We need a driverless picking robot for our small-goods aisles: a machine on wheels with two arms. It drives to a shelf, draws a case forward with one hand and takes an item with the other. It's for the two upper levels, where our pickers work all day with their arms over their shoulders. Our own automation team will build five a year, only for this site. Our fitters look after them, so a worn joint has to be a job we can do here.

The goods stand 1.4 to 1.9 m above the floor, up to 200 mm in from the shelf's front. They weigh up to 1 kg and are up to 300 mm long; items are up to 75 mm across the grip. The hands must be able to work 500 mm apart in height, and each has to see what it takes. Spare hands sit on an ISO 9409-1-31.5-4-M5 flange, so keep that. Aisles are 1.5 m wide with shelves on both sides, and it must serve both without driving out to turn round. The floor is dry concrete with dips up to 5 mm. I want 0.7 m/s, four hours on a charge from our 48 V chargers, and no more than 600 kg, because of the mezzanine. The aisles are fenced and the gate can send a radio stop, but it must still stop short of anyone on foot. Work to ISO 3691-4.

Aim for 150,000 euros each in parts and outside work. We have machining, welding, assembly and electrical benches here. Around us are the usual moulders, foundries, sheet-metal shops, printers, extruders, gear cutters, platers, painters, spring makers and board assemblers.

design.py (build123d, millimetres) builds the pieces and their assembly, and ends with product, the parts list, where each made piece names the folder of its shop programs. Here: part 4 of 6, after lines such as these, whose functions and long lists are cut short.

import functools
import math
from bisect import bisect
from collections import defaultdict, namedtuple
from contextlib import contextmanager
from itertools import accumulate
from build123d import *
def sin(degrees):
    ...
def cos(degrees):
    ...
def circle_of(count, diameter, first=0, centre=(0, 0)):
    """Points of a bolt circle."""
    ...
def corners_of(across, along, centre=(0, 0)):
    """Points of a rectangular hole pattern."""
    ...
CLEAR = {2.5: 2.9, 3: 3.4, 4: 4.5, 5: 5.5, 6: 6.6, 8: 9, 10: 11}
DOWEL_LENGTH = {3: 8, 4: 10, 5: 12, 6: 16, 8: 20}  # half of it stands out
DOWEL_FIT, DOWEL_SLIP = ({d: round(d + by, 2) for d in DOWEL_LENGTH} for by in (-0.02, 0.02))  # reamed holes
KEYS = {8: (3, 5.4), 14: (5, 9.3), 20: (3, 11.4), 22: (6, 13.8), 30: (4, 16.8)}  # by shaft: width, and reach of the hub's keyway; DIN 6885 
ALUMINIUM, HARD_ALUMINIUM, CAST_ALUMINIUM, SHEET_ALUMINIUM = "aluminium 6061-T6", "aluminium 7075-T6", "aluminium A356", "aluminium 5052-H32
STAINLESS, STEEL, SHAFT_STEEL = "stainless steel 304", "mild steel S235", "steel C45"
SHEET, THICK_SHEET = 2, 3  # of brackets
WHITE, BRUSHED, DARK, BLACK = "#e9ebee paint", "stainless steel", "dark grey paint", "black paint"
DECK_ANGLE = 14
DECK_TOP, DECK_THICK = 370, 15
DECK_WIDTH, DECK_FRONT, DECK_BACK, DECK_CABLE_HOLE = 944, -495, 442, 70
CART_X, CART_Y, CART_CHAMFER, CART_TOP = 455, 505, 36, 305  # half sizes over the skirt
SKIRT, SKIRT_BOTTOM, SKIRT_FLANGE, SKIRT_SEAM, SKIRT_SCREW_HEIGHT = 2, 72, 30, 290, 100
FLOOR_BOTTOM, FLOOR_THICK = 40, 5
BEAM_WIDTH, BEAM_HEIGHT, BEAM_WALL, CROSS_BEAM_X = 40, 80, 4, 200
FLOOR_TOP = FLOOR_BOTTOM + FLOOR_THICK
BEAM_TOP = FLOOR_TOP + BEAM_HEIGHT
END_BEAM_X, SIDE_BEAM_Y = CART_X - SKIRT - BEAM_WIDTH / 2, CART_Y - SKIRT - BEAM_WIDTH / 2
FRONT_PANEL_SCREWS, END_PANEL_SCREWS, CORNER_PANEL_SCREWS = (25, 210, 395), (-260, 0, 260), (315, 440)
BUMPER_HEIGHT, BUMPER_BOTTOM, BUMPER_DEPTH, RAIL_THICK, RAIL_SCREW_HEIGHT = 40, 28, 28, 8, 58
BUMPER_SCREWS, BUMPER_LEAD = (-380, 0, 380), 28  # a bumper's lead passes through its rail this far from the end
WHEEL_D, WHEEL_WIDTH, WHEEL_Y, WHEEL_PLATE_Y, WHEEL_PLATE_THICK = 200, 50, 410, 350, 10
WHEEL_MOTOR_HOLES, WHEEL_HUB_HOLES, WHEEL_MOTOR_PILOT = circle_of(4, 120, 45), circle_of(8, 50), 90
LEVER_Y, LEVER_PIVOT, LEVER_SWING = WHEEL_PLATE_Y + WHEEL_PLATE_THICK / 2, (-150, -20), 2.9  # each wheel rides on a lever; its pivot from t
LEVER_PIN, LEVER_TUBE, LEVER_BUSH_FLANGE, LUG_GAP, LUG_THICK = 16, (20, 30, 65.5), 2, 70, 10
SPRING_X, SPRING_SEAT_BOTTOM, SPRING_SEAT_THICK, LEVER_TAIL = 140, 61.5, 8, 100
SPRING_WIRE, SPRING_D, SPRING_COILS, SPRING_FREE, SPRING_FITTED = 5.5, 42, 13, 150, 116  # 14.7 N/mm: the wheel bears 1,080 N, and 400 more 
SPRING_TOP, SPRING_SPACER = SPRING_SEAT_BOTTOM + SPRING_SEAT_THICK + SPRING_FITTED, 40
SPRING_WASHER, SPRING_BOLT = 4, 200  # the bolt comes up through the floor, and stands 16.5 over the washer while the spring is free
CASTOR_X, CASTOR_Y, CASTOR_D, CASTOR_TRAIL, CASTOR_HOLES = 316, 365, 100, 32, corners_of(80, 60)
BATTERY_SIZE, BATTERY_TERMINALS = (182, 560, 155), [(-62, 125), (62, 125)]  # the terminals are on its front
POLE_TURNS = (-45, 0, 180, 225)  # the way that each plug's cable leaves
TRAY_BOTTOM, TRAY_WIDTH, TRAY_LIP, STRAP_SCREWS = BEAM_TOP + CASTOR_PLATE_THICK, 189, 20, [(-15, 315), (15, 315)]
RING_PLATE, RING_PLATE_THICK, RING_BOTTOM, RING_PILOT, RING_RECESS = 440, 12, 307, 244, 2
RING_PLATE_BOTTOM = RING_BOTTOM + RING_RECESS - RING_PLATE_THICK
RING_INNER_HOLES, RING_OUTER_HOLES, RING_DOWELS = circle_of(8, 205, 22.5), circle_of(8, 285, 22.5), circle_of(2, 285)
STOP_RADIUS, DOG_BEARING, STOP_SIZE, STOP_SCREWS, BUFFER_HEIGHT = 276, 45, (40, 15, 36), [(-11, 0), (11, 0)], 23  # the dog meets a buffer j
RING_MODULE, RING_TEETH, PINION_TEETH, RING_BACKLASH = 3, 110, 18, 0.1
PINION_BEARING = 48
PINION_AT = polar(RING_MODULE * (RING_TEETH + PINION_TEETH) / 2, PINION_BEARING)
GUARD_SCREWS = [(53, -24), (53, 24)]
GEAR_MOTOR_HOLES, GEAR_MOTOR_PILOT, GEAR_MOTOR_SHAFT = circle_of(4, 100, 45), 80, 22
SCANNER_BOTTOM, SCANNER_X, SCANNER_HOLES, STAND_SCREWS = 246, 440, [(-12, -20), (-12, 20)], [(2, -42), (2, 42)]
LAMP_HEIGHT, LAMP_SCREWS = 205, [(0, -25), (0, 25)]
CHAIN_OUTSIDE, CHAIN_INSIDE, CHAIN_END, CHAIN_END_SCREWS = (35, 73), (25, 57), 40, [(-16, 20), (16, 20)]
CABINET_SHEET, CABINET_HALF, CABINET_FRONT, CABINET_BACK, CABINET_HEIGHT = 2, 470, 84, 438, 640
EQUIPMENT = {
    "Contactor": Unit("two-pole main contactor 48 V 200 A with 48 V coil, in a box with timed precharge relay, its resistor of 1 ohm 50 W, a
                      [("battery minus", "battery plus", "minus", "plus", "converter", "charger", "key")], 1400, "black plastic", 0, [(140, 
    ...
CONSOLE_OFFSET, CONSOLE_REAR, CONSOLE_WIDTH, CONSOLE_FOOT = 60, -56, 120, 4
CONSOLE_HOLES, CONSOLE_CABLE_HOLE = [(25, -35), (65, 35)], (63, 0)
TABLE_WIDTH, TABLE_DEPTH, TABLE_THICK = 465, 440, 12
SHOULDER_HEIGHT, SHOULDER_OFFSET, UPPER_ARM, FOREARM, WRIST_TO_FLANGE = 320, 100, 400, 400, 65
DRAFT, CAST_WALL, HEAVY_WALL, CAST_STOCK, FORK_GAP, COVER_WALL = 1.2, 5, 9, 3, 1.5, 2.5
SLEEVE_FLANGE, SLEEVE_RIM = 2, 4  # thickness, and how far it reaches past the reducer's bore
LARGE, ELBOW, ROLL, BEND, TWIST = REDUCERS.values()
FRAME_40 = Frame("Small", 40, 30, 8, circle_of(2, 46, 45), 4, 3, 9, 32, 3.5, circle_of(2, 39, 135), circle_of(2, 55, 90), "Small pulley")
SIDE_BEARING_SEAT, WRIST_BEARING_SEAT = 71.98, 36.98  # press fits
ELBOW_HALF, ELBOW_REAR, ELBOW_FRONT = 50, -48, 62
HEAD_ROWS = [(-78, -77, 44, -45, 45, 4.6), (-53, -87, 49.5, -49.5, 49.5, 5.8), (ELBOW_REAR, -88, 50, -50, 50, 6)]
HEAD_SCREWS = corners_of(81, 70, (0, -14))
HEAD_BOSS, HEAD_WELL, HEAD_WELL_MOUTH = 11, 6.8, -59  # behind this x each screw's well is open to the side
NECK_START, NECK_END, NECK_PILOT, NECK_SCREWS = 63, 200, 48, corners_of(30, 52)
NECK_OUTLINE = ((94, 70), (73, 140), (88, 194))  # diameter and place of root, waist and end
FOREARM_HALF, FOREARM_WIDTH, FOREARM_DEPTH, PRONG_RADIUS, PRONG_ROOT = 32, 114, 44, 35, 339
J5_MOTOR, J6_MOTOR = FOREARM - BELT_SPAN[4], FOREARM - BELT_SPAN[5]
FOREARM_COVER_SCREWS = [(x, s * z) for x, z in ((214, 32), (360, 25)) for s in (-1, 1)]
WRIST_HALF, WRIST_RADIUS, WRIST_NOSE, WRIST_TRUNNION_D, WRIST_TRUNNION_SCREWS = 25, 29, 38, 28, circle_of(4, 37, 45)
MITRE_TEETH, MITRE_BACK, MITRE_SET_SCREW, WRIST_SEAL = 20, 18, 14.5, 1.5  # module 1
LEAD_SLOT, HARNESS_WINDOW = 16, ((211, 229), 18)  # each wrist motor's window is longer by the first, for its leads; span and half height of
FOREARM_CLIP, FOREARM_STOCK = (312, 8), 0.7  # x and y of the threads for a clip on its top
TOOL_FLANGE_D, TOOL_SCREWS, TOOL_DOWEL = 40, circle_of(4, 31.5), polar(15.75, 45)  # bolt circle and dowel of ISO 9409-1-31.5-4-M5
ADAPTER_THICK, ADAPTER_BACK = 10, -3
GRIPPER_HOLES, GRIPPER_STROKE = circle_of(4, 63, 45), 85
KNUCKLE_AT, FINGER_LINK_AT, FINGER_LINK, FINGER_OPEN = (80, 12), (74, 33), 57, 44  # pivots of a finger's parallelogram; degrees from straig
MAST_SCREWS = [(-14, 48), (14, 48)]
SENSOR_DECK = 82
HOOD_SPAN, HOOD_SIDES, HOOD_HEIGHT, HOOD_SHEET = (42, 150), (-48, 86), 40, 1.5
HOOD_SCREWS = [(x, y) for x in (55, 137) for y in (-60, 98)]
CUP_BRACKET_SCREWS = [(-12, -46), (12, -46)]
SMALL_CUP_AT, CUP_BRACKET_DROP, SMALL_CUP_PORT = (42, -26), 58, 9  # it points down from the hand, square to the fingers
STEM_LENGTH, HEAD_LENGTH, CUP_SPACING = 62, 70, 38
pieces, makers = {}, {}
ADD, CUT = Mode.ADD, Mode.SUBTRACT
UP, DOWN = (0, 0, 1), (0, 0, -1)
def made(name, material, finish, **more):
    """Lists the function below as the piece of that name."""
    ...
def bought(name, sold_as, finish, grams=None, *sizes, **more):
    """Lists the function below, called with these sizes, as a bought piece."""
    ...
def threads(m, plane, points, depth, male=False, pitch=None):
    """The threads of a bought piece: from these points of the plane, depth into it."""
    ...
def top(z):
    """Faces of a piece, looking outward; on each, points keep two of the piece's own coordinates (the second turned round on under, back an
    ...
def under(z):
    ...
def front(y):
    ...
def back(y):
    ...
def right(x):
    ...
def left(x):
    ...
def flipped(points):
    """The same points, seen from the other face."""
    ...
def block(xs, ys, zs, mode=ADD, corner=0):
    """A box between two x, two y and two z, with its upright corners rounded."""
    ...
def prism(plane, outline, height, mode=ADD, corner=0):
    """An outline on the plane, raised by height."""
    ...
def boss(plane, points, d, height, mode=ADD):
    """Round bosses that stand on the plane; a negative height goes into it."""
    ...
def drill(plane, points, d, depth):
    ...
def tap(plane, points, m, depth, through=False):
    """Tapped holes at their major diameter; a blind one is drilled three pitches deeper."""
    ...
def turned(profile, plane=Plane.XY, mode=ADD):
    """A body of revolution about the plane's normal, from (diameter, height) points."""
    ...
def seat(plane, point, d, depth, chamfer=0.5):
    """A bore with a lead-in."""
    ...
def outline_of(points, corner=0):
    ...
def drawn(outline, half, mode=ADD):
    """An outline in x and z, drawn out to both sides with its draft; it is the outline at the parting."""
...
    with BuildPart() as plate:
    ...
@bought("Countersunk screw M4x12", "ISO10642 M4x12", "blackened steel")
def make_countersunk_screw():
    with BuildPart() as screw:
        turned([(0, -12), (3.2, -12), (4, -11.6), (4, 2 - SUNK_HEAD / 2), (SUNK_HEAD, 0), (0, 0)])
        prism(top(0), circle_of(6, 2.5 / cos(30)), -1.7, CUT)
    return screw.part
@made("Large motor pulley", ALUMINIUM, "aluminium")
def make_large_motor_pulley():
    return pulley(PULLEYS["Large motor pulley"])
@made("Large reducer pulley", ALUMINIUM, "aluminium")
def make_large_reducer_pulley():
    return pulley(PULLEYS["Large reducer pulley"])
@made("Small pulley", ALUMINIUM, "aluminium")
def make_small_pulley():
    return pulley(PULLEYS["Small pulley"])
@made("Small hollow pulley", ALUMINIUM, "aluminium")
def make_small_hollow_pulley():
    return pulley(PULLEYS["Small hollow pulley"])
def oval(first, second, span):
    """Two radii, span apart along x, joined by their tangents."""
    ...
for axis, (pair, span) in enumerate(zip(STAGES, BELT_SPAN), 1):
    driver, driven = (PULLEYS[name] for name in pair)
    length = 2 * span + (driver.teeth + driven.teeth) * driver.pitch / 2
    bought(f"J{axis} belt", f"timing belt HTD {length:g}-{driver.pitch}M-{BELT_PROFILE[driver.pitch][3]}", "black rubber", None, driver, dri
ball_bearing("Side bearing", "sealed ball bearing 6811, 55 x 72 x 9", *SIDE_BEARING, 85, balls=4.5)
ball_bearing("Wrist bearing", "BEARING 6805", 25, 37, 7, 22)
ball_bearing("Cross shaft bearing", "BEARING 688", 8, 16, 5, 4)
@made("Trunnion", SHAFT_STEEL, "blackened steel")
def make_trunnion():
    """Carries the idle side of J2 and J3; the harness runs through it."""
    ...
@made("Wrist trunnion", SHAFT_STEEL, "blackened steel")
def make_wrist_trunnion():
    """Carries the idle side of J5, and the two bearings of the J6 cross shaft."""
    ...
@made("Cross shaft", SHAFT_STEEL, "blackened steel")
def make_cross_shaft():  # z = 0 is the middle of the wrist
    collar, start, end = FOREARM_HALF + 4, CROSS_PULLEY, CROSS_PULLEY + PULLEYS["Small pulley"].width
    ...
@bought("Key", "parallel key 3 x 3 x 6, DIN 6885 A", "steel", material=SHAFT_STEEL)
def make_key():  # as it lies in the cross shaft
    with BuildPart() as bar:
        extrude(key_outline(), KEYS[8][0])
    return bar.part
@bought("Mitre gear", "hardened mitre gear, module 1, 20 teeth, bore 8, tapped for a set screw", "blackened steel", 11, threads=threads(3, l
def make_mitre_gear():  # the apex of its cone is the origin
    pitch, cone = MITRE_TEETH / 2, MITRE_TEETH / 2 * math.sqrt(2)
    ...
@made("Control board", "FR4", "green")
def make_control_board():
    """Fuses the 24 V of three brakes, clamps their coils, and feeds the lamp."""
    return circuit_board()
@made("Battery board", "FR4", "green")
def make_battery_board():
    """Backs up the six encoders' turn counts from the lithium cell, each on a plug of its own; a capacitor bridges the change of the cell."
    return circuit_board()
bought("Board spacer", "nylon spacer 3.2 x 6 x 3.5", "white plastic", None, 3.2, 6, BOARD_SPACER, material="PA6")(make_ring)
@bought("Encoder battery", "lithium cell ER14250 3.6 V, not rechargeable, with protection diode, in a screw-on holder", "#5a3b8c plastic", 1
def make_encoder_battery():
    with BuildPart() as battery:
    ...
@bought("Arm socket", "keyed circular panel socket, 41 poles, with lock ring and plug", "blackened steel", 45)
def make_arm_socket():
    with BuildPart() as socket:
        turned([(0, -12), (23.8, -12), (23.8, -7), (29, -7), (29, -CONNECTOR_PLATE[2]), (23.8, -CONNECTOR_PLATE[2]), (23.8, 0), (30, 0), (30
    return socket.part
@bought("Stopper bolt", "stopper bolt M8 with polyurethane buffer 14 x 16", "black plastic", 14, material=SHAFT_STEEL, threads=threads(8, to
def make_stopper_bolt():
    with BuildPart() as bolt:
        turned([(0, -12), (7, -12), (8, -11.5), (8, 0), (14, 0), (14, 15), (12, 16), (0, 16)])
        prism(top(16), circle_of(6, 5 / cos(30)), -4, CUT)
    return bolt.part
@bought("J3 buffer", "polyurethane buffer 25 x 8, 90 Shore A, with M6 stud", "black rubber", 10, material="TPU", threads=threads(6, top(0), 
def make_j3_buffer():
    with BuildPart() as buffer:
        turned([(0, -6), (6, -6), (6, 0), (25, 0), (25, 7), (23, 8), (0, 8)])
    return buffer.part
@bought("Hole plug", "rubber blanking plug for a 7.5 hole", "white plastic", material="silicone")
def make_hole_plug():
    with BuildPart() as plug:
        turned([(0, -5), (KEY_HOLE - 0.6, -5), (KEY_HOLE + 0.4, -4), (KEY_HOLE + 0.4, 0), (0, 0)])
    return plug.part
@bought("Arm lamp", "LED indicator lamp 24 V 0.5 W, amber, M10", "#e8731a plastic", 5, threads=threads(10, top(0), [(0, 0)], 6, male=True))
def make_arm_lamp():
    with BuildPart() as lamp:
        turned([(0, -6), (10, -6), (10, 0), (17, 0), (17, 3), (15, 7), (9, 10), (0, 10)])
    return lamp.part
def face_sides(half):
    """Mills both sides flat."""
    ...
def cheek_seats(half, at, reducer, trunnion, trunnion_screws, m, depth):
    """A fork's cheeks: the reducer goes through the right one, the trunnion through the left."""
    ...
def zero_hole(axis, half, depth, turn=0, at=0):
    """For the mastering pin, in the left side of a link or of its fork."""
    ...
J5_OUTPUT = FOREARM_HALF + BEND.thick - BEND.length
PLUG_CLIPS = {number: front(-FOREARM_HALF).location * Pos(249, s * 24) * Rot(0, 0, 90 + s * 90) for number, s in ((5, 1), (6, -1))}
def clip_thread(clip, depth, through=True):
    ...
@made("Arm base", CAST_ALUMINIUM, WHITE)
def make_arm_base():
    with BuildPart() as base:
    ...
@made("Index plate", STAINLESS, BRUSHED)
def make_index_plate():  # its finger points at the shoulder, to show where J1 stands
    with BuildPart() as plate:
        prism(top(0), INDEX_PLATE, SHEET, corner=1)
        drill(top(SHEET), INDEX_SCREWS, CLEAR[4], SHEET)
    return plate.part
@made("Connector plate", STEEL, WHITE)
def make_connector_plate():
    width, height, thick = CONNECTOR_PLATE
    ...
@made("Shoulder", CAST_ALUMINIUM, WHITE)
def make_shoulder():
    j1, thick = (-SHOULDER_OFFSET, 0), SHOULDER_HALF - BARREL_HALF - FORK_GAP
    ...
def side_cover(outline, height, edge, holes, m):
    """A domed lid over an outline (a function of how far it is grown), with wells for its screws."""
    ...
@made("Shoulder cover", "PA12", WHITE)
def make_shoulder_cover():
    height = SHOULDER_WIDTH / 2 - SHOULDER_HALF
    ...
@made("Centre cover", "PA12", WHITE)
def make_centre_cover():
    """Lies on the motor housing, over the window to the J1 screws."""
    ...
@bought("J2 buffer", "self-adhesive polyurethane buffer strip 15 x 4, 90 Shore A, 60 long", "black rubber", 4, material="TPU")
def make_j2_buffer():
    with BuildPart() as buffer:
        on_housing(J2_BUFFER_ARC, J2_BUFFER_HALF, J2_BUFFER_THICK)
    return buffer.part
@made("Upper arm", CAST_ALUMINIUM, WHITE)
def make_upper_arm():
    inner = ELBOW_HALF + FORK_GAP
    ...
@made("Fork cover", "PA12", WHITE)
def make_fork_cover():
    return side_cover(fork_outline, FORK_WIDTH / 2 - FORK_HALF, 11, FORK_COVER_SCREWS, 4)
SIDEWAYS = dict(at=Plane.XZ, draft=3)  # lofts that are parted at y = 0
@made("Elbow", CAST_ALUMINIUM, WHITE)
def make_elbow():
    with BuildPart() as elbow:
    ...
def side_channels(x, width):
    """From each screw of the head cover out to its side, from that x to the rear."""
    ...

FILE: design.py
@made("Head cover", "PA12", WHITE)
def make_head_cover():
    end = dict(start=(14, "flat"), **SIDEWAYS)
    with BuildPart() as inside:
        add(lofted(HEAD_ROWS, COVER_WALL, **end))
        side_channels(ELBOW_REAR + 2, HEAD_BOSS)
    with BuildPart() as cover:
        add(lofted(HEAD_ROWS, **end))
        add(inside.part, mode=CUT)
        drill(left(ELBOW_REAR - 40), flipped(HEAD_SCREWS), CLEAR[3], 41)
        drill(left(ELBOW_REAR - 40), flipped(HEAD_SCREWS), HEAD_WELL, 36)
        side_channels(HEAD_WELL_MOUTH, HEAD_WELL)
    return cover.part


@made("Neck", ALUMINIUM, WHITE)
def make_neck():
    """The waisted root of the forearm, on the J4 reducer; z runs from the elbow's axis."""
    output, (root, waist, end) = ELBOW_FRONT + ROLL.length, [(d / 2, z) for d, z in NECK_OUTLINE]
    rim, recess = ROLL.bore + 2 * SLEEVE_RIM, output + SLEEVE_FLANGE
    inside = [(44, NECK_END + 3), (44, output + 6), (18, output + 6), (18, recess), (rim, recess), (rim, output), (ROLL.output, output), (ROLL.output, output - 1.5), (60, output - 1.5), (60, 76), (78, 76), (78, NECK_START)]
    with BuildPart() as neck:
        with BuildSketch(Plane.XZ):
            with BuildLine():
                ThreePointArc(root, waist, end)
                Polyline(end, (end[0], NECK_END), (NECK_PILOT / 2 - 0.02, NECK_END), (NECK_PILOT / 2 - 0.02, NECK_END + 3), *[(d / 2, z) for d, z in inside], (root[0], NECK_START), root)
            make_face()
        revolve(axis=Axis.Z)
        drill(top(output + 6), bolts(ROLL.output_bolts), CLEAR[4], 6)
        drill(top(output + 6), output_dowel(ROLL), DOWEL_FIT[4], 6)
        tap(top(NECK_END), NECK_SCREWS, 5, 13)
    return neck.part


def forearm_outline(grow=0.0, start=NECK_END + 1, corner=12):
    deep, r, rear = FOREARM_DEPTH + grow, PRONG_RADIUS + grow, start - grow
    side = [(FOREARM, r), (356, r), (326, deep), (rear, deep)]
    with BuildSketch() as outline:
        with BuildLine():
            FilletPolyline(*side, *flipped(side[::-1]), radius=corner + grow)
            ThreePointArc((FOREARM, -r), (FOREARM + r, 0), (FOREARM, r))
        make_face()
    return outline.sketch


@functools.cache
def forearm_rough():
    with BuildPart() as rough:
        drawn(forearm_outline(FOREARM_STOCK, NECK_END - 2, 4), FOREARM_HALF + 2)
    return rough.part


def forearm_windows(grow=0.0):
    """Each with its side: those of the J5 and J6 motors."""
    half = FRAME_40.side / 2 + 1.5
    spans = ((-1, (J5_MOTOR - half - LEAD_SLOT, J5_MOTOR + half), half), (1, (J6_MOTOR - half, J6_MOTOR + half + LEAD_SLOT), half), (-1, *HARNESS_WINDOW))
    return [(side, outline_of([(a - grow, -z - grow), (b + grow, -z - grow), (b + grow, z + grow), (a - grow, z + grow)], 5)) for side, (a, b), z in spans]


@functools.cache
def forearm_room():
    inner = WRIST_HALF + FORK_GAP
    with BuildPart() as room:
        across(outline_of([(NECK_END + 8, -39), (323, -39), (PRONG_ROOT - 6, -35), (PRONG_ROOT - 6, 35), (323, 39), (NECK_END + 8, 39)], 5), (-inner, inner))
        for side, window in forearm_windows():
            across(window, (0, side * (FOREARM_HALF + 8)))
        boss(right(NECK_END - 10), [(0, 0)], 42, 20)
    return room.part


def forearm_top(side):
    """The drafted face at a thread for the clip, with y toward that side."""
    x, y = FOREARM_CLIP
    return Plane((x, side * y, FOREARM_DEPTH + FOREARM_STOCK - y * math.tan(math.radians(DRAFT))), (side, 0, 0), (0, side * sin(DRAFT), cos(DRAFT)))


@made("Forearm", CAST_ALUMINIUM, WHITE)
def make_forearm():
    inner = WRIST_HALF + FORK_GAP
    thick = FOREARM_HALF - inner
    with BuildPart() as forearm:
        add(forearm_rough())
        add(forearm_room(), mode=CUT)
        block((PRONG_ROOT, 450), (-inner, inner), (-60, 60), CUT)
        face_sides(FOREARM_HALF)
        block((180, NECK_END), (-60, 60), (-60, 60), CUT)
        seat(left(NECK_END), (0, 0), NECK_PILOT, 8.5)
        drill(left(NECK_END), NECK_SCREWS, CLEAR[5], 8.5)
        drill(right(PRONG_ROOT), NECK_SCREWS, 7, 6.5)  # for the driver
        cheek_seats(FOREARM_HALF, FOREARM, BEND, WRIST_TRUNNION_D, WRIST_TRUNNION_SCREWS, 3, thick)
        for face, motor in ((front(-FOREARM_HALF), J5_MOTOR), (back(FOREARM_HALF), J6_MOTOR)):
            tap(face, shifted(FRAME_40.clamps, (motor, 0)), 4, thick, through=True)
            tap(face, FOREARM_COVER_SCREWS, 3, thick, through=True)
        for clip in PLUG_CLIPS.values():
            clip_thread(clip, thick)
        zero_hole(5, FOREARM_HALF, thick, at=FOREARM)
        for side in (-1, 1):
            tap(forearm_top(side).offset(0.1), [(0, 0)], 4, 7, through=True)
    return forearm.part


@made("Forearm cover", "PA12", WHITE)
def make_forearm_cover():
    return side_cover(forearm_outline, FOREARM_WIDTH / 2 - FOREARM_HALF, 9, FOREARM_COVER_SCREWS, 3)


@bought("Wrist seal", f"ORING {TWIST.pilot}x{WRIST_SEAL}", "black rubber")
def make_wrist_seal():
    """Keeps the grease of the mitre gears in."""
    with BuildPart() as seal:
        Torus((TWIST.pilot + WRIST_SEAL) / 2, WRIST_SEAL / 2)
    return seal.part


@made("Wrist", ALUMINIUM, WHITE)
def make_wrist():
    with BuildPart() as wrist:
        with BuildSketch() as side:
            Circle(WRIST_RADIUS)
            Rectangle(WRIST_RADIUS, 2 * WRIST_HALF, align=(Align.MIN, Align.CENTER))
            fillet([v for v in side.vertices() if 1 < v.X < WRIST_RADIUS - 1], 8)
        across(side.sketch, (-WRIST_HALF, WRIST_HALF))
        boss(right(WRIST_RADIUS), [(0, 0)], TWIST.flange - 0.4, WRIST_NOSE - WRIST_RADIUS)
        drill(front(-WRIST_HALF), [(0, 0)], BEND.body + 2, WRIST_HALF - J5_OUTPUT - 1.5)
        drill(front(-WRIST_HALF), [(0, 0)], BEND.output, WRIST_HALF - J5_OUTPUT)
        drill(front(-J5_OUTPUT), bolts(BEND.output_bolts), CLEAR[3], 5)
        drill(front(-J5_OUTPUT), output_dowel(BEND), DOWEL_FIT[3], 5)
        seat(back(WRIST_HALF), (0, 0), WRIST_BEARING_SEAT, 7)
        zero_hole(5, WRIST_HALF, 4)
        drill(back(WRIST_HALF), [(0, 0)], 32, WRIST_HALF + J5_OUTPUT - 5)
        drill(right(WRIST_NOSE), [(0, 0)], TWIST.pilot, WRIST_NOSE)
        drill(right(WRIST_NOSE), [(0, 0)], TWIST.pilot + 2.6 * WRIST_SEAL, 0.8 * WRIST_SEAL)
        tap(right(WRIST_NOSE), bolts(TWIST.bolts), 3, 7)
        drill(right(WRIST_NOSE), housing_dowel(TWIST), DOWEL_SLIP[3], 5)
    return wrist.part


TOOL_FLANGE_THICK = WRIST_TO_FLANGE - WRIST_NOSE - TWIST.length


@made("Tool flange", SHAFT_STEEL, "zinc steel")
def make_tool_flange():
    thick = TOOL_FLANGE_THICK
    with BuildPart() as flange:
        turned([(0, 0), (TWIST.output, 0), (TWIST.output, -1.5), (TOOL_FLANGE_D - 0.03, -1.5), (TOOL_FLANGE_D - 0.03, thick - 0.5), (TOOL_FLANGE_D - 1, thick), (0, thick)])
        drill(top(thick), bolts(TWIST.output_bolts), CLEAR[3], thick)
        drill(top(thick), bolts(TWIST.output_bolts), 6.2, thick - 5)
        tap(top(thick), TOOL_SCREWS, 5, thick + 1.5, through=True)
        drill(top(thick), [TOOL_DOWEL], DOWEL_FIT[5], 6)
        drill(top(thick), output_dowel(TWIST), DOWEL_FIT[3], thick)
    return flange.part


# ======================================================================== hands

def adapter(outline):
    """A plate on the tool flange, piloted on its rim and clocked by its dowel; z runs along the tool."""
    extrude(top(ADAPTER_BACK) * outline, ADAPTER_THICK - ADAPTER_BACK)
    drill(under(ADAPTER_BACK), [(0, 0)], TOOL_FLANGE_D, -ADAPTER_BACK)
    drill(top(ADAPTER_THICK), TOOL_SCREWS, CLEAR[5], ADAPTER_THICK)
    drill(top(ADAPTER_THICK), TOOL_SCREWS, 9.5, 5.5)
    drill(top(ADAPTER_THICK), [TOOL_DOWEL], DOWEL_SLIP[5], ADAPTER_THICK)
    tap(top(ADAPTER_THICK), MAST_SCREWS, 4, ADAPTER_THICK - ADAPTER_BACK, through=True)


@made("Gripper adapter", ALUMINIUM, "black anodised aluminium")
def make_gripper_adapter():
    with BuildPart() as plate:
        adapter(outline_of([(-22, 56), (-36, 22), (-36, -22), (-20, -54), (20, -54), (36, -22), (36, 22), (22, 56)], 8))
        tap(top(ADAPTER_THICK), GRIPPER_HOLES + CUP_BRACKET_SCREWS, 4, ADAPTER_THICK - ADAPTER_BACK, through=True)
    return plate.part


STEM_SCREWS = circle_of(4, 50, 45)


@made("Suction adapter", ALUMINIUM, "aluminium")
def make_suction_adapter():
    with BuildPart() as plate:
        adapter(outline_of([(-22, 56), (-29, 15), (-29, -28), (29, -28), (29, 15), (22, 56)], 8))
        tap(top(ADAPTER_THICK), STEM_SCREWS, 4, ADAPTER_THICK - ADAPTER_BACK, through=True)
    return plate.part


GRIPPER = "adaptive two-finger gripper 85 mm, 24 V 1 A, with motor and self-locking worm gearbox"
GRIPPER_BLACK = "#1b1c20 paint"

@bought("Gripper palm", GRIPPER, GRIPPER_BLACK, 620)
def make_gripper_palm():
    pivots = [(x, s * y) for x, y in (KNUCKLE_AT, FINGER_LINK_AT) for s in (-1, 1)]
    with BuildPart() as palm:
        boss(right(ADAPTER_THICK), [(0, 0)], 75, 12)  # coupling
        with BuildSketch(right(ADAPTER_THICK + 12)):
            RectangleRounded(60, 72, 24)
        with BuildSketch(right(58)):
            RectangleRounded(84, 68, 16)
        loft()
        prism(top(-26), [(58, -42), (82, -42), (94, -18), (94, 18), (82, 42), (58, 42)], 52, corner=3)
        block((62, 100), (-50, 50), (-17.55, 17.55), CUT)
        boss(top(-18), pivots, 5, 36)
        drill(right(100), GRIPPER_HOLES, 8, 100 - ADAPTER_THICK - 6)
        drill(right(ADAPTER_THICK + 6), GRIPPER_HOLES, CLEAR[4], 6)
    return palm.part


def finger_link(hub):
    """A link of a finger, forked for the finger at its far end."""
    extrude(oval(hub, 6, FINGER_LINK), 17.5, both=True)
    block((FINGER_LINK - 17, FINGER_LINK + 10), (-20, 20), (-9.05, 9.05), CUT)
    boss(top(-10), [(FINGER_LINK, 0)], 5, 20)
    drill(top(17.5), [(0, 0)], 5.1, 35)


@bought("Gripper knuckle", GRIPPER, GRIPPER_BLACK, 55)
def make_gripper_knuckle():
    with BuildPart() as knuckle:
        finger_link(5.5)
        boss(top(-4), [(0, 0)], 2 * KNUCKLE_AT[1] - 1.2, 8)  # worm wheel
        drill(top(17.5), [(0, 0)], 5.1, 35)
    return knuckle.part


@bought("Gripper link", GRIPPER, GRIPPER_BLACK, 45)
def make_gripper_link():
    with BuildPart() as link:
        finger_link(5.5)
    return link.part


FINGER_SPAN = (FINGER_LINK_AT[0] - KNUCKLE_AT[0], FINGER_LINK_AT[1] - KNUCKLE_AT[1])
PAD_FACE = GRIPPER_STROKE / 2 - KNUCKLE_AT[1] - FINGER_LINK * sin(FINGER_OPEN)


@bought("Gripper finger", GRIPPER, GRIPPER_BLACK, 40)
def make_gripper_finger():  # its origin is the knuckle's pin; the rubber pad looks toward -y
    with BuildPart() as finger:
        prism(top(-9), [(-6, -5), (8, PAD_FACE + 2), (46, PAD_FACE + 2), (46, PAD_FACE + 9), (14, 12), (FINGER_SPAN[0] + 4, FINGER_SPAN[1] + 6), (FINGER_SPAN[0] - 6, FINGER_SPAN[1] + 3)], 18, corner=2)
        block((10, 47), (PAD_FACE, PAD_FACE + 4), (-11, 11))
        drill(top(9), [(0, 0), FINGER_SPAN], 5.1, 18)
    return finger.part


def sensor_mast(deck):
    """An angle that stands on the adapter and carries the sensors above the tool; deck is its top in plan."""
    folded(front(24), [(60, SENSOR_DECK), (ADAPTER_THICK, SENSOR_DECK), (ADAPTER_THICK, 41)], THICK_SHEET, 48)
    prism(top(SENSOR_DECK - THICK_SHEET), deck, THICK_SHEET, corner=3)
    drill(right(ADAPTER_THICK + THICK_SHEET), MAST_SCREWS, CLEAR[4], THICK_SHEET)


CAMERA_HOLES = [(-8, 0), (8, 0)]
RIGHT_CAMERA, RIGHT_DEPTH_SENSOR, LEFT_DEPTH_SENSOR = (118, -24), (118, 40), (112, 0)
LEFT_CAMERA, CAMERA_FLANGE = (110, 36), 27  # x and z, and the y of the face that it is screwed to


@made("Right sensor mast", SHEET_ALUMINIUM, "aluminium")
def make_right_sensor_mast():
    with BuildPart() as mast:
        sensor_mast([(30, -68), (152, -68), (152, 106), (30, 106)])
        tap(top(SENSOR_DECK), HOOD_SCREWS, 3, 3, through=True)
        drill(top(SENSOR_DECK), shifted(CAMERA_HOLES, RIGHT_CAMERA) + shifted(CAMERA_HOLES, RIGHT_DEPTH_SENSOR), CLEAR[3], 3)
        drill(top(SENSOR_DECK), [(66, 18)], 44, 3)
    return mast.part


@made("Left sensor mast", SHEET_ALUMINIUM, "aluminium")
def make_left_sensor_mast():
    """The depth sensor hangs under its deck; a flange holds the camera below that, so that both look out over the cups."""
    (x, z), y = LEFT_CAMERA, CAMERA_FLANGE + THICK_SHEET
    with BuildPart() as mast:
        sensor_mast([(30, -24), (132, -24), (132, 23), (30, 23)])
        folded(right(64), [(y, z), (y, SENSOR_DECK), (18, SENSOR_DECK)], THICK_SHEET, 26)
        across(outline_of([(64, z + 12), (64, z - 12), (x + 14, z - 12), (x + 14, z + 12)], 3), (CAMERA_FLANGE, y))
        drill(top(SENSOR_DECK), shifted(CAMERA_HOLES, LEFT_DEPTH_SENSOR), CLEAR[3], THICK_SHEET)
        drill(front(CAMERA_FLANGE), shifted(CAMERA_HOLES, LEFT_CAMERA), CLEAR[3], THICK_SHEET)
    return mast.part


@made("Sensor hood", SHEET_ALUMINIUM, "aluminium")
def make_sensor_hood():
    (near, far), (right_side, left_side), t = HOOD_SPAN, HOOD_SIDES, HOOD_SHEET
    with BuildPart() as hood:
        folded(right(near), [(left_side + 18, t), (left_side, t), (left_side, HOOD_HEIGHT), (right_side, HOOD_HEIGHT), (right_side, t), (right_side - 18, t)], t, far - near)
        folded(front(left_side - 4), [(far + 4, HOOD_HEIGHT - 14), (far + 4, HOOD_HEIGHT), (far - 6, HOOD_HEIGHT)], t, left_side - right_side - 8)  # visor
        drill(top(t), HOOD_SCREWS, CLEAR[3], t)
    return hood.part


@bought("Camera", "colour camera 29 mm cube with lens, USB, 5 V 2 W", "black plastic", 70, threads=threads(3, under(0), CAMERA_HOLES, 6))
def make_camera():
    with BuildPart() as camera:
        block((-15, 15), (-14.5, 14.5), (0, 29), corner=2)
        turned([(0, 15), (24, 15), (24, 28), (19, 28), (17, 26), (0, 26)], right(0).shift_origin((0, 0, 14.5)))
        drill(under(0), CAMERA_HOLES, 3, 6)
    return camera.part


def make_depth_sensor(width):
    with BuildPart() as sensor:
        block((-19, 19), (-width / 2, width / 2), (0, 27), corner=9)
        drill(right(19), [(y * width, 13.5) for y in (-0.28, 0.05, 0.28)], 13, 2)
        drill(under(0), CAMERA_HOLES, 3, 6)
    return sensor.part


for name, width, grams in (("Wide depth sensor", 176, 170), ("Short depth sensor", 80, 90)):
    bought(name, f"structured-light depth camera {width} mm wide, USB, 5 V 2.5 W", "black plastic", grams, width, threads=threads(3, under(0), CAMERA_HOLES, 6))(make_depth_sensor)


@made("Cup bracket", SHEET_ALUMINIUM, BLACK)
def make_cup_bracket():
    with BuildPart() as bracket:
        folded(front(19), [(ADAPTER_THICK, -39), (ADAPTER_THICK, -CUP_BRACKET_DROP), (SMALL_CUP_AT[0] + 14, -CUP_BRACKET_DROP)], THICK_SHEET, 61)
        drill(right(ADAPTER_THICK + THICK_SHEET), CUP_BRACKET_SCREWS, CLEAR[4], THICK_SHEET)
        drill(top(THICK_SHEET - CUP_BRACKET_DROP), [SMALL_CUP_AT], CLEAR[8], THICK_SHEET)
    return bracket.part


@bought("Small suction gripper", "spring-mounted suction stem M8 with 20 mm nitrile bellows cup and 4 mm side fitting", GRIPPER_BLACK, 60, threads=threads(8, top(0), [(0, 0)], 8, male=True))
def make_small_suction_gripper():
    port = [(0, SMALL_CUP_PORT)]
    with BuildPart() as stem:
        turned([(0, -8), (8, -8), (8, 0), (26, 0), (26, 17), (12, 19), (12, 26), (19, 29), (13, 32), (20, 36), (14, 39), (21, 44), (18, 44), (3, 37), (3, SMALL_CUP_PORT - 2), (0, SMALL_CUP_PORT - 2)])
        boss(front(-10), port, 9, 11)
        drill(front(-21), port, 4.1, 8)
        drill(front(-21), port, 2.5, 21)
    return stem.part


HEAD_START = ADAPTER_THICK + STEM_LENGTH
MANIFOLD_SCREWS = [(0, -11), (0, 11)]


@made("Suction stem", ALUMINIUM, "aluminium")
def make_suction_stem():
    with BuildPart() as stem:
        turned([(0, 0), (60, 0), (60, 6), (36, 6), (36, STEM_LENGTH - 0.5), (35, STEM_LENGTH), (0, STEM_LENGTH)])
        drill(top(6), STEM_SCREWS, CLEAR[4], 6)
        tap(top(STEM_LENGTH), MANIFOLD_SCREWS, 5, 12)
    return stem.part


CUP_SPOTS = [(-CUP_SPACING / 2, 0), (CUP_SPACING / 2, 0)]


@made("Suction head", ALUMINIUM, "#f1f1ee paint")
def make_suction_head():
    """Leads the vacuum from the fitting on its side to both cups."""
    with BuildPart() as head:
        block((-38, 38), (-19, 19), (0, HEAD_LENGTH - 20), corner=12)
        face = top(HEAD_LENGTH - 20)
        drill(face, MANIFOLD_SCREWS, CLEAR[5], HEAD_LENGTH - 20)
        drill(face, MANIFOLD_SCREWS, 9.5, HEAD_LENGTH - 30)
        tap(face, CUP_SPOTS, 8, 12)
        drill(face, CUP_SPOTS, 4.2, 26)
        tap(right(38), [(0, 24)], 8, 12, through=True)
        drill(right(38), [(0, 24)], 6.8, 38 + CUP_SPACING / 2 + 3)
        tap(front(-19), [(x, 36) for x in (-8, 8)], 4, 9)
    return head.part


@bought("Suction cup", "polyurethane bellows suction cup 36 mm with M8 fitting and sealing ring", "#27b56a plastic", 14, threads=threads(8, top(0), [(0, 0)], 10, male=True))
def make_suction_cup():
    with BuildPart() as cup:
        turned([(4, -10), (8, -10), (8, 0), (20, 0), (20, 8), (34, 13), (24, 18), (35, 24), (25, 29), (37, 38), (34, 38), (21, 29), (31, 24), (20, 18), (29, 13), (4, 8)])
    return cup.part


@bought("Vacuum fitting", "push-in fitting M8 for 4 mm tube, with sealing ring", "brass", 8, threads=threads(8, top(0), [(0, 0)], 10, male=True))
def make_vacuum_fitting():
    with BuildPart() as fitting:
        turned([(2.5, -10), (8, -10), (8, 0), (12, 0), (12, 14), (4.1, 14), (4.1, 3), (2.5, 3)])
    return fitting.part


@made("Support plate", SHEET_ALUMINIUM, "#f1f1ee paint")
def make_support_plate():
    """Keeps the cups off the shelf's edge, and bears their bellows when a case drags them down. It ends 20 behind their lips, so that they can draw in."""
    with BuildPart() as plate:
        prism(top(0), [(-30, 10), (30, 10), (38, 44), (38, HEAD_LENGTH - 2), (-38, HEAD_LENGTH - 2), (-38, 44)], SHEET, corner=6)
        drill(top(SHEET), [(x, 36) for x in (-8, 8)], CLEAR[4], SHEET)
    return plate.part


# ======================================================================== putting it together

places, bodies = defaultdict(list), defaultdict(list, cart=[])
joints, loops, couples, joins, stops, springs, drives, tools, cables = ([] for _ in range(9))
order = []
benches = [order]


def spot(frame, point=(0, 0, 0)):
    return list((frame * Pos(*point)).position)


def way(frame, direction=UP):
    return list(((frame * Pos(*direction)).position - frame.position).normalized())


def lay(name, body, frame):
    """One more copy of a piece, on that body; gives the copy's name."""
    places[name].append(frame)
    bodies[body].append(copy := f"{name}-{len(places[name])}")
    return copy


def step(names, frame, come=UP, travel=60, path=None, **more):
    """A step of the assembly: these copies come from that side of the frame, or along a path."""
    moves = {"path": [[round(v * Vector(move).length, 3) for v in way(frame, move)] for move in path]} if path else {"from": way(frame, come), "travel": travel}
    benches[-1].append({"put": list(names), **moves, **more})


def put(name, body, *frames, **how):
    """Copies of one piece that go in side by side, in one step."""
    names = [lay(name, body, frame) for frame in frames]
    step(names, frames[0], **how)
    return names if len(names) > 1 else names[0]


def put_unit(frame, *parts, **how):
    """The parts of a bought unit, each (piece, body), in one step."""
    names = [lay(name, body, frame) for name, body in parts]
    step(names, frame, **how)
    return names


def screws(m, length, body, frame, face, points, standard="ISO4762", **how):
    """Screws whose heads bear on that face of the piece at frame."""
    how = how or {"travel": length + 4}
    return put(standard_screw(standard, m, length), body, *[frame * face.location * Pos(*p) for p in points], **how)


def clinch_nuts(m, body, sheet, frame, face, points):
    """Nuts that are pressed into that face of the sheet at frame."""
    joins.extend([put(f"Clinch nut M{m}", body, frame * face.location * Pos(*p), travel=6), sheet, "press"] for p in points)


def dowels(d, body, into, frame, face, points):
    """Dowels that are pressed into that face of the piece at frame."""
    length = DOWEL_LENGTH[d]
    joins.extend([put(f"Dowel {d}x{length}", body, frame * face.location * Pos(*p, -length / 2), travel=length), into, "press"] for p in points)


def fit_loop_clip(name, body, frame, length, **how):
    put(name, body, frame, **how)
    screws(CLIPS[name][1], length, body, frame, top(CLIP_TAB), [(0, 0)])


@contextmanager
def aside(name, frame, **how):
    """What is put within is built on the bench first, and then goes in as one."""
    benches.append([])
    yield
    steps = benches.pop()
    benches[-1].append({"group": name, "steps": steps})
    step(["@" + name], frame, **how)


def joint(name, on, moves, frame, axis=UP, kind="hinge", **more):
    joints.append({"name": name, "type": kind, "on": on, "moves": moves, "at": spot(frame), "axis": way(frame, axis), **more})
    return name


def loop(first, second, frame):
    loops.append({"between": [first, second], "at": spot(frame), "axis": way(frame)})

def copies(name):
    piece = makers[name]()
    return [Compound.cast(piece.wrapped.Moved(frame.wrapped)) for frame in places[name]]


def weld(part, *others):
    joins.extend([part, other, "weld"] for other in others)
    return part


def lever_at(side):
    """On the axle, in the middle of the lever; both levers lie the same way round."""
    return Pos(0, side * LEVER_Y, WHEEL_D / 2) * front(0).location


def fit_frame():
    """The welded frame of the cart; all seams are MAG fillet welds."""
    floor = put("Floor plate", "cart", Pos(0, 0, FLOOR_BOTTOM))
    cross = [weld(put("Cross beam", "cart", Pos(s * CROSS_BEAM_X, 0, FLOOR_TOP) * Rot(0, 0, 90)), floor) for s in (-1, 1)]
    for side in (-1, 1):  # the lugs are reamed in line before the side beams go on
        for z in (LUG_GAP / 2, -LUG_GAP / 2 - LUG_THICK):
            weld(put("Lever lug", "cart", lever_at(side) * Pos(*LEVER_PIVOT, z), come=(0, 1, 0), travel=100), floor, cross[0])
    for turn in (0, 180):
        weld(put("Side beam", "cart", Rot(0, 0, turn) * Pos(0, -SIDE_BEAM_Y, FLOOR_TOP), travel=100), floor, *cross)
    ends = [weld(put("End beam", "cart", Rot(0, 0, 90 * s) * Pos(0, -END_BEAM_X, FLOOR_TOP), travel=100), floor) for s in (-1, 1)]
    for x in (-CASTOR_X, CASTOR_X):
        plates = [weld(put("Castor plate", "cart", Pos(x, 0, BEAM_TOP) * Rot(0, 0, turn) * Pos(0, CASTOR_Y)), cross[x > 0], ends[x > 0]) for turn in (180, 0)]
        weld(put("Battery tray", "cart", Pos(x, 0, TRAY_BOTTOM)), *plates)
    posts = [weld(put("Post", "cart", Pos(x - BEAM_WIDTH / 2, y, BEAM_TOP + POST_LENGTH / 2) * Rot(0, 90, 0), come=(-1, 0, 0)), cross[x > 0]) for x, y in corners_of(2 * CROSS_BEAM_X, 2 * CROSS_BEAM_X)]
    weld(put("Ring plate", "cart", Pos(0, 0, RING_PLATE_BOTTOM)), *posts)
    return floor


def fit_wheel(name, side, floor):
    """A drive wheel on its sprung lever; gives its joint and its copy."""
    lever, at = f"{name} lever", lever_at(side)
    axle = Pos(0, side * WHEEL_PLATE_Y, WHEEL_D / 2) * Plane((0, 0, 0), (-side, 0, 0), (0, side, 0)).location
    pivot, post = at * Pos(*LEVER_PIVOT), Pos(SPRING_X, side * LEVER_Y)
    with aside(lever, Pos(), path=[(0, 0, 135), (0, side * 420, 0)]):
        plate = put("Wheel plate", lever, at * Pos(0, 0, -WHEEL_PLATE_THICK / 2))
        tube = weld(put("Lever tube", lever, pivot * Pos(0, 0, -LEVER_TUBE[2] / 2), travel=70), plate)
        pan = weld(put("Spring seat", lever, Pos(0, side * LEVER_Y, SPRING_SEAT_BOTTOM), come=(1, 0, 0)), plate)
        for face in (top(LEVER_TUBE[2] / 2), under(-LEVER_TUBE[2] / 2)):
            joins.append([put("Lever bush", lever, pivot * face.location, travel=25), tube, "press"])
        motor = put_unit(axle, ("Wheel motor", lever), ("Wheel motor flange", name), come=DOWN, travel=100)
        screws(8, 20, lever, axle, under(-10), WHEEL_MOTOR_HOLES)
        wheel = put("Drive wheel", name, axle)
        screws(6, 20, name, axle, top(WHEEL_WEB[1]), WHEEL_HUB_HOLES)
    outer = pivot * (top if side < 0 else under)(-side * (LUG_GAP / 2 + LUG_THICK)).location
    step([lay("Lever pin", "cart", outer * Rot(180, 0, 0))], Location(), path=[(0, -side * 115, 0), (0, 0, 150), (0, side * 400, 0)])
    put("Washer M12", "cart", outer, travel=20)
    put("Nut M12", "cart", outer * Pos(0, 0, 2.5), travel=20)

    low, guide = SPRING_TOP - SPRING_FITTED, FLOOR_TOP + SPRING_SPACER
    put("Spring spacer", "cart", post * Pos(0, 0, FLOOR_TOP))
    guide = put("Spring guide", "cart", post * Pos(0, 0, guide))
    spring = put("Wheel spring", "cart", post * Pos(0, 0, low), travel=125)
    put("Spring washer", "cart", post * Pos(0, 0, SPRING_TOP))
    put("Spring bolt", "cart", post * under(FLOOR_BOTTOM).location, travel=SPRING_BOLT + 4)
    put("Nut M10", "cart", post * Pos(0, 0, SPRING_TOP + SPRING_WASHER))
    springs.append({"copy": spring, "from": [lever, spot(post, (0, 0, low))], "to": ["cart", spot(post, (0, 0, SPRING_TOP))]})
    joint(lever, "cart", lever, pivot, range=[-LEVER_SWING, LEVER_SWING])
    stops.extend({"joint": lever, "at": s * LEVER_SWING, "between": [pan, other]} for s, other in ((-1, floor), (1, guide)))
    drives.append({"joint": name, "by": motor, "rated": 46, "peak": 120, "speed": 450, "brake": True})  # 1.27 N m x 40 x 0.9
    return [joint(name, lever, name, axle * Pos(0, 0, WHEEL_FROM_MOTOR), (0, 0, side)), wheel]


def fit_cart(floor):
    """Gives the wheels, each with its joint."""
    wheels = [fit_wheel("near wheel", -1, floor), fit_wheel("far wheel", 1, floor)]
    for n, (x, y) in enumerate(corners_of(2 * CASTOR_X, 2 * CASTOR_Y), 1):
        at, fork, wheel = Pos(x, y), f"castor {n} swivel", f"castor {n} wheel"
        hub = at * Pos(CASTOR_TRAIL, 0, CASTOR_D / 2) * back(0).location
        parts = [lay("Castor top", "cart", at), lay("Castor fork", fork, at), lay("Castor wheel", wheel, hub)]
        step(parts, at, DOWN, 130)
        screws(8, 12, "cart", at, under(BEAM_TOP - 4), CASTOR_HOLES)
        joint(fork, "cart", fork, at * Pos(0, 0, 110))
        wheels.append([joint(wheel, fork, wheel, hub), parts[2]])

    clamp = Pos(0, 0, FLOOR_TOP) * COIL_START
    put("Bundle clamp", "cart", clamp, path=[(0, 0, 115), (0, 700, 0)])
    screws(6, 6, "cart", clamp, top(CLIP_TAB), [(0, 0)], travel=300)
    for turn in (0, 180):
        stand = Rot(0, 0, turn) * Pos(END_BEAM_X, 0, BEAM_TOP)
        with aside(f"scanner {turn}", stand):
            put("Scanner stand", "cart", stand)
            scanner = Rot(0, 0, turn) * Pos(SCANNER_X, 0, SCANNER_BOTTOM)
            put("Scanner", "cart", scanner)
            screws(4, 10, "cart", scanner, under(-3), SCANNER_HOLES)
        screws(4, 8, "cart", stand, top(3), STAND_SCREWS)
    end, height = BATTERY_SIZE[1] / 2, BATTERY_SIZE[2]
    for x, turns in ((-CASTOR_X, POLE_TURNS[:2]), (CASTOR_X, POLE_TURNS[2:])):
        tray = Pos(x, 0, TRAY_BOTTOM + THICK_SHEET)
        battery = put("Battery", "cart", tray, come=(0, -1, 0), travel=850)  # to change it: front panel off, breaker off, plugs out, one strap off, and slide it onto a trolley
        for at in (tray, tray * Rot(0, 0, 180)):
            with aside(f"strap {len(places['Battery strap']) + 1}", at):
                strap = put("Battery strap", "cart", at)
                for pad in (Pos(0, end - 15, height), Pos(0, end, height - 30) * back(0).location):
                    joins.append([put("Battery pad", "cart", at * pad, come=DOWN, travel=10), strap, "glue"])
            screws(6, 16, "cart", at, top(THICK_SHEET), STRAP_SCREWS)
        for point, turn in zip(BATTERY_TERMINALS, turns):
            joins.append([put("Battery plug", "cart", tray * front(-end).location * Pos(*point) * Rot(0, 0, turn), travel=20), battery, "snap"])
    fit_skirt()
    return wheels


def fit_skirt():
    for turn in (0, 90, 180, 270):
        end = turn % 180 > 0
        face = Rot(0, 0, turn) * Pos(0, -(CART_X if end else CART_Y))
        if end:
            with aside(f"end panel {turn}", face, come=(0, -1, 0)):
                put("End panel", "cart", face)
                for seam in SEAM_FACES:
                    put("Seam strip", "cart", *[face * seam.location * under(-SKIRT).location * Pos(*p) for p in seam_screws(0)], travel=10)
                    screws(4, 6, "cart", face, seam, seam_screws(-1), "ISO7380")
            for name, s in (("Right corner panel", 1), ("Left corner panel", -1)):
                lamp = face * Plane((s * FACET.origin.X, FACET.origin.Y, LAMP_HEIGHT), (1, s, 0), (s, -1, 0)).location
                with aside(f"{name} {turn}", face, come=(0, -1, 0)):
                    clinch_nuts(3, "cart", put(name, "cart", face), lamp, under(-SKIRT), LAMP_SCREWS)
                    joins.append([*put_unit(lamp, ("Corner lamp", "cart"), ("Corner lens", "cart")), "glue"])  # they are sold as one
                    screws(3, 8, "cart", lamp, top(3), LAMP_SCREWS, "ISO7380")
            for seam in SEAM_FACES:
                screws(4, 6, "cart", face, seam, seam_screws(1), "ISO7380")
            holes = [*END_PANEL_SCREWS, *(s * x for x in CORNER_PANEL_SCREWS for s in (-1, 1))]
        else:
            put("Front panel", "cart", *[face * Pos(s * FRONT_PANEL_SCREWS[1], 0) for s in (-1, 1)], come=(0, -1, 0))
            holes = [s * x for x in FRONT_PANEL_SCREWS for s in (-1, 1)]
        screws(4, 6, "cart", face, front(0), [(x, SKIRT_SCREW_HEIGHT) for x in holes], "ISO7380")
    rails = []
    for turn in (90, 270, 0, 180):
        kind, half = ("End", CART_X) if turn % 180 else ("Side", CART_Y)
        face = Rot(0, 0, turn) * Pos(0, SKIRT - half)
        rails.append((kind, face, put(f"{kind} rail", "cart", face, come=(0, -1, 0))))
        screws(4, 10, "cart", face, front(2.5 - RAIL_THICK), [(x, RAIL_SCREW_HEIGHT) for x in BUMPER_SCREWS], "ISO7380")
    for kind, face, rail in rails:
        joins.append([put(f"{kind} bumper", "cart", face * Pos(0, -RAIL_THICK), come=(0, -1, 0)), rail, "glue"])


def fit_slewing_drive():
    """The gear motor hangs under the ring plate, and goes onto it before that is closed in."""
    at = Pos(*PINION_AT, RING_PLATE_BOTTOM)
    clocked = at * Rot(0, 0, PINION_BEARING + 180 + 180 / PINION_TEETH + (PINION_BEARING - DECK_ANGLE) * RING_TEETH / PINION_TEETH)
    motor = [lay("Gear motor", "cart", at), lay("Gear motor shaft", "pinion", clocked)]
    step(motor, at, come=DOWN, travel=280)
    screws(6, 20, "cart", at, under(-10), GEAR_MOTOR_HOLES)
    pinion = put("Pinion", "pinion", clocked)
    screws(5, 8, "pinion", clocked, right(KEYS[GEAR_MOTOR_SHAFT][1] - 0.2 + 8), [(0, 19)], "ISO4026")
    joint("pinion", "cart", "pinion", at)
    return motor, pinion


def fit_turntable(motor, pinion):
    """Gives the frame of the deck's top."""
    ring, deck = Pos(0, 0, RING_BOTTOM), Pos(0, 0, DECK_TOP) * Rot(0, 0, DECK_ANGLE)
    gear = lay("Slewing ring outer", "deck", ring * Rot(0, 0, DECK_ANGLE))
    step([lay("Slewing ring inner", "cart", ring), gear], ring)
    screws(8, 40, "cart", ring, top(RING_HEIGHT - 17), RING_INNER_HOLES)
    dowels(8, "deck", gear, ring * Rot(0, 0, DECK_ANGLE), top(RING_HEIGHT), RING_DOWELS)
    plate = ring * Pos(0, 0, RING_RECESS)
    guard, stop, dog = plate * Pos(*PINION_AT) * Rot(0, 0, PINION_BEARING), plate * STOP_BLOCK_AT, deck * DOG_AT * under(-DECK_THICK).location
    put("Pinion guard", "cart", guard)
    screws(5, 10, "cart", guard, top(SHEET), GUARD_SCREWS, travel=60)
    put("Stop block", "cart", stop)
    screws(8, 45, "cart", stop, top(STOP_SIZE[2]), STOP_SCREWS)
    for turn in (0, 180):
        put("Buffer", "cart", stop * Rot(0, 0, turn) * front(-STOP_SIZE[1] / 2).location * Pos(0, BUFFER_HEIGHT), travel=15)
    with aside("deck", deck):
        fit_grommet(DECK_CABLE_HOLE, "deck", put("Deck", "deck", deck), deck, 25)
        put("Stop block", "deck", dog)
        screws(8, 45, "deck", dog, top(STOP_SIZE[2]), STOP_SCREWS)
    screws(8, 20, "deck", deck, top(-8.5), RING_OUTER_HOLES, travel=30)
    joint("turntable", "cart", "deck", ring, range=[-170 - DECK_ANGLE, 170 - DECK_ANGLE])
    couples.append({"follows": "pinion", "drive": "turntable", "ratio": -RING_TEETH / PINION_TEETH, "between": [pinion, gear]})
    drives.append({"joint": "turntable", "by": motor, "rated": 270, "peak": 700, "speed": 70, "brake": True})  # 46 N m x 110 / 18 x 0.97
    return deck


def fit_grommet(hole, body, sheet, frame, travel=12):
    joins.append([put(f"Grommet {hole}", body, frame, travel=travel), sheet, "snap"])


def fit_chain_end(bracket, body, frame, **how):
    with aside(f"{bracket} {len(places[bracket]) + 1}", frame, **how):
        put(bracket, body, frame)
        put("Chain end", body, frame, come=(1, 0, 0))
        screws(4, 10, body, frame, right(-CHAIN_INSIDE[0] / 2), CHAIN_END_SCREWS, "ISO7380", travel=40)


def fit_console(table, at):
    with aside(f"{table} console", at):
        foot = put("Console foot", table, at)
        fit_grommet(20, table, foot, at * Pos(*CONSOLE_CABLE_HOLE, CONSOLE_FOOT))
        panel = at * CONSOLE_SLOPE.location
        with aside(f"{table} console hood", at):
            hood = put("Console hood", table, at)
            clinch_nuts(3, table, hood, panel, under(-SHEET), PANEL_SCREWS)
        weld(hood, foot)  # TIG, brushed afterwards
        for y, come in ((2 - CONSOLE_WIDTH / 2, UP), (CONSOLE_WIDTH / 2, DOWN)):
            weld(put("Console side", table, at * Pos(0, 0, CONSOLE_FOOT) * front(y).location, come=come), hood, foot)
        joins.append([*put_unit(panel, ("Console panel", table), ("Console display", table)), "glue"])  # they are sold as one
        screws(3, 6, table, panel, top(2), PANEL_SCREWS, "ISO7380")
    screws(4, 16, table, at, under(-TABLE_THICK), flipped(CONSOLE_HOLES))


def fit_equipment(shelf, frame, length):
    """Each unit comes out through the door, once its near screws are undone."""
    for name, unit in EQUIPMENT.items():
        for at in (frame * Pos(*p) for p in unit.at if unit.shelf == shelf):
            far, near = ears(unit)
            put("Foot stud", "deck", *[at * Pos(*p) for p in far], travel=12)
            put(name, "deck", at, path=[(0, 15, 0), (0, 0, 200)])
            screws(5, length, "deck", at, top(2), near, travel=200)


def weld_nuts(sheet, face, points):
    for nut in put("Weld nut M5", "deck", *[face * Pos(*p) for p in flipped(points)], travel=10):
        weld(nut, sheet)


def fit_earth_stud(outside):
    """A screw through a wall, for nothing but its earth lead."""
    screws(5, 12, "deck", outside, top(0), [(0, 0)], "ISO7380")
    put("Nut M5", "deck", outside * under(-CABINET_SHEET).location, travel=14)


def both_sides(half, points):
    """The two faces that look outward at that x, each with these (y, z) on it."""
    return (right(half), points), (left(-half), flipped(points))


def insides(half, points):
    """The same, looking inward."""
    return (left(half), flipped(points)), (right(-half), points)
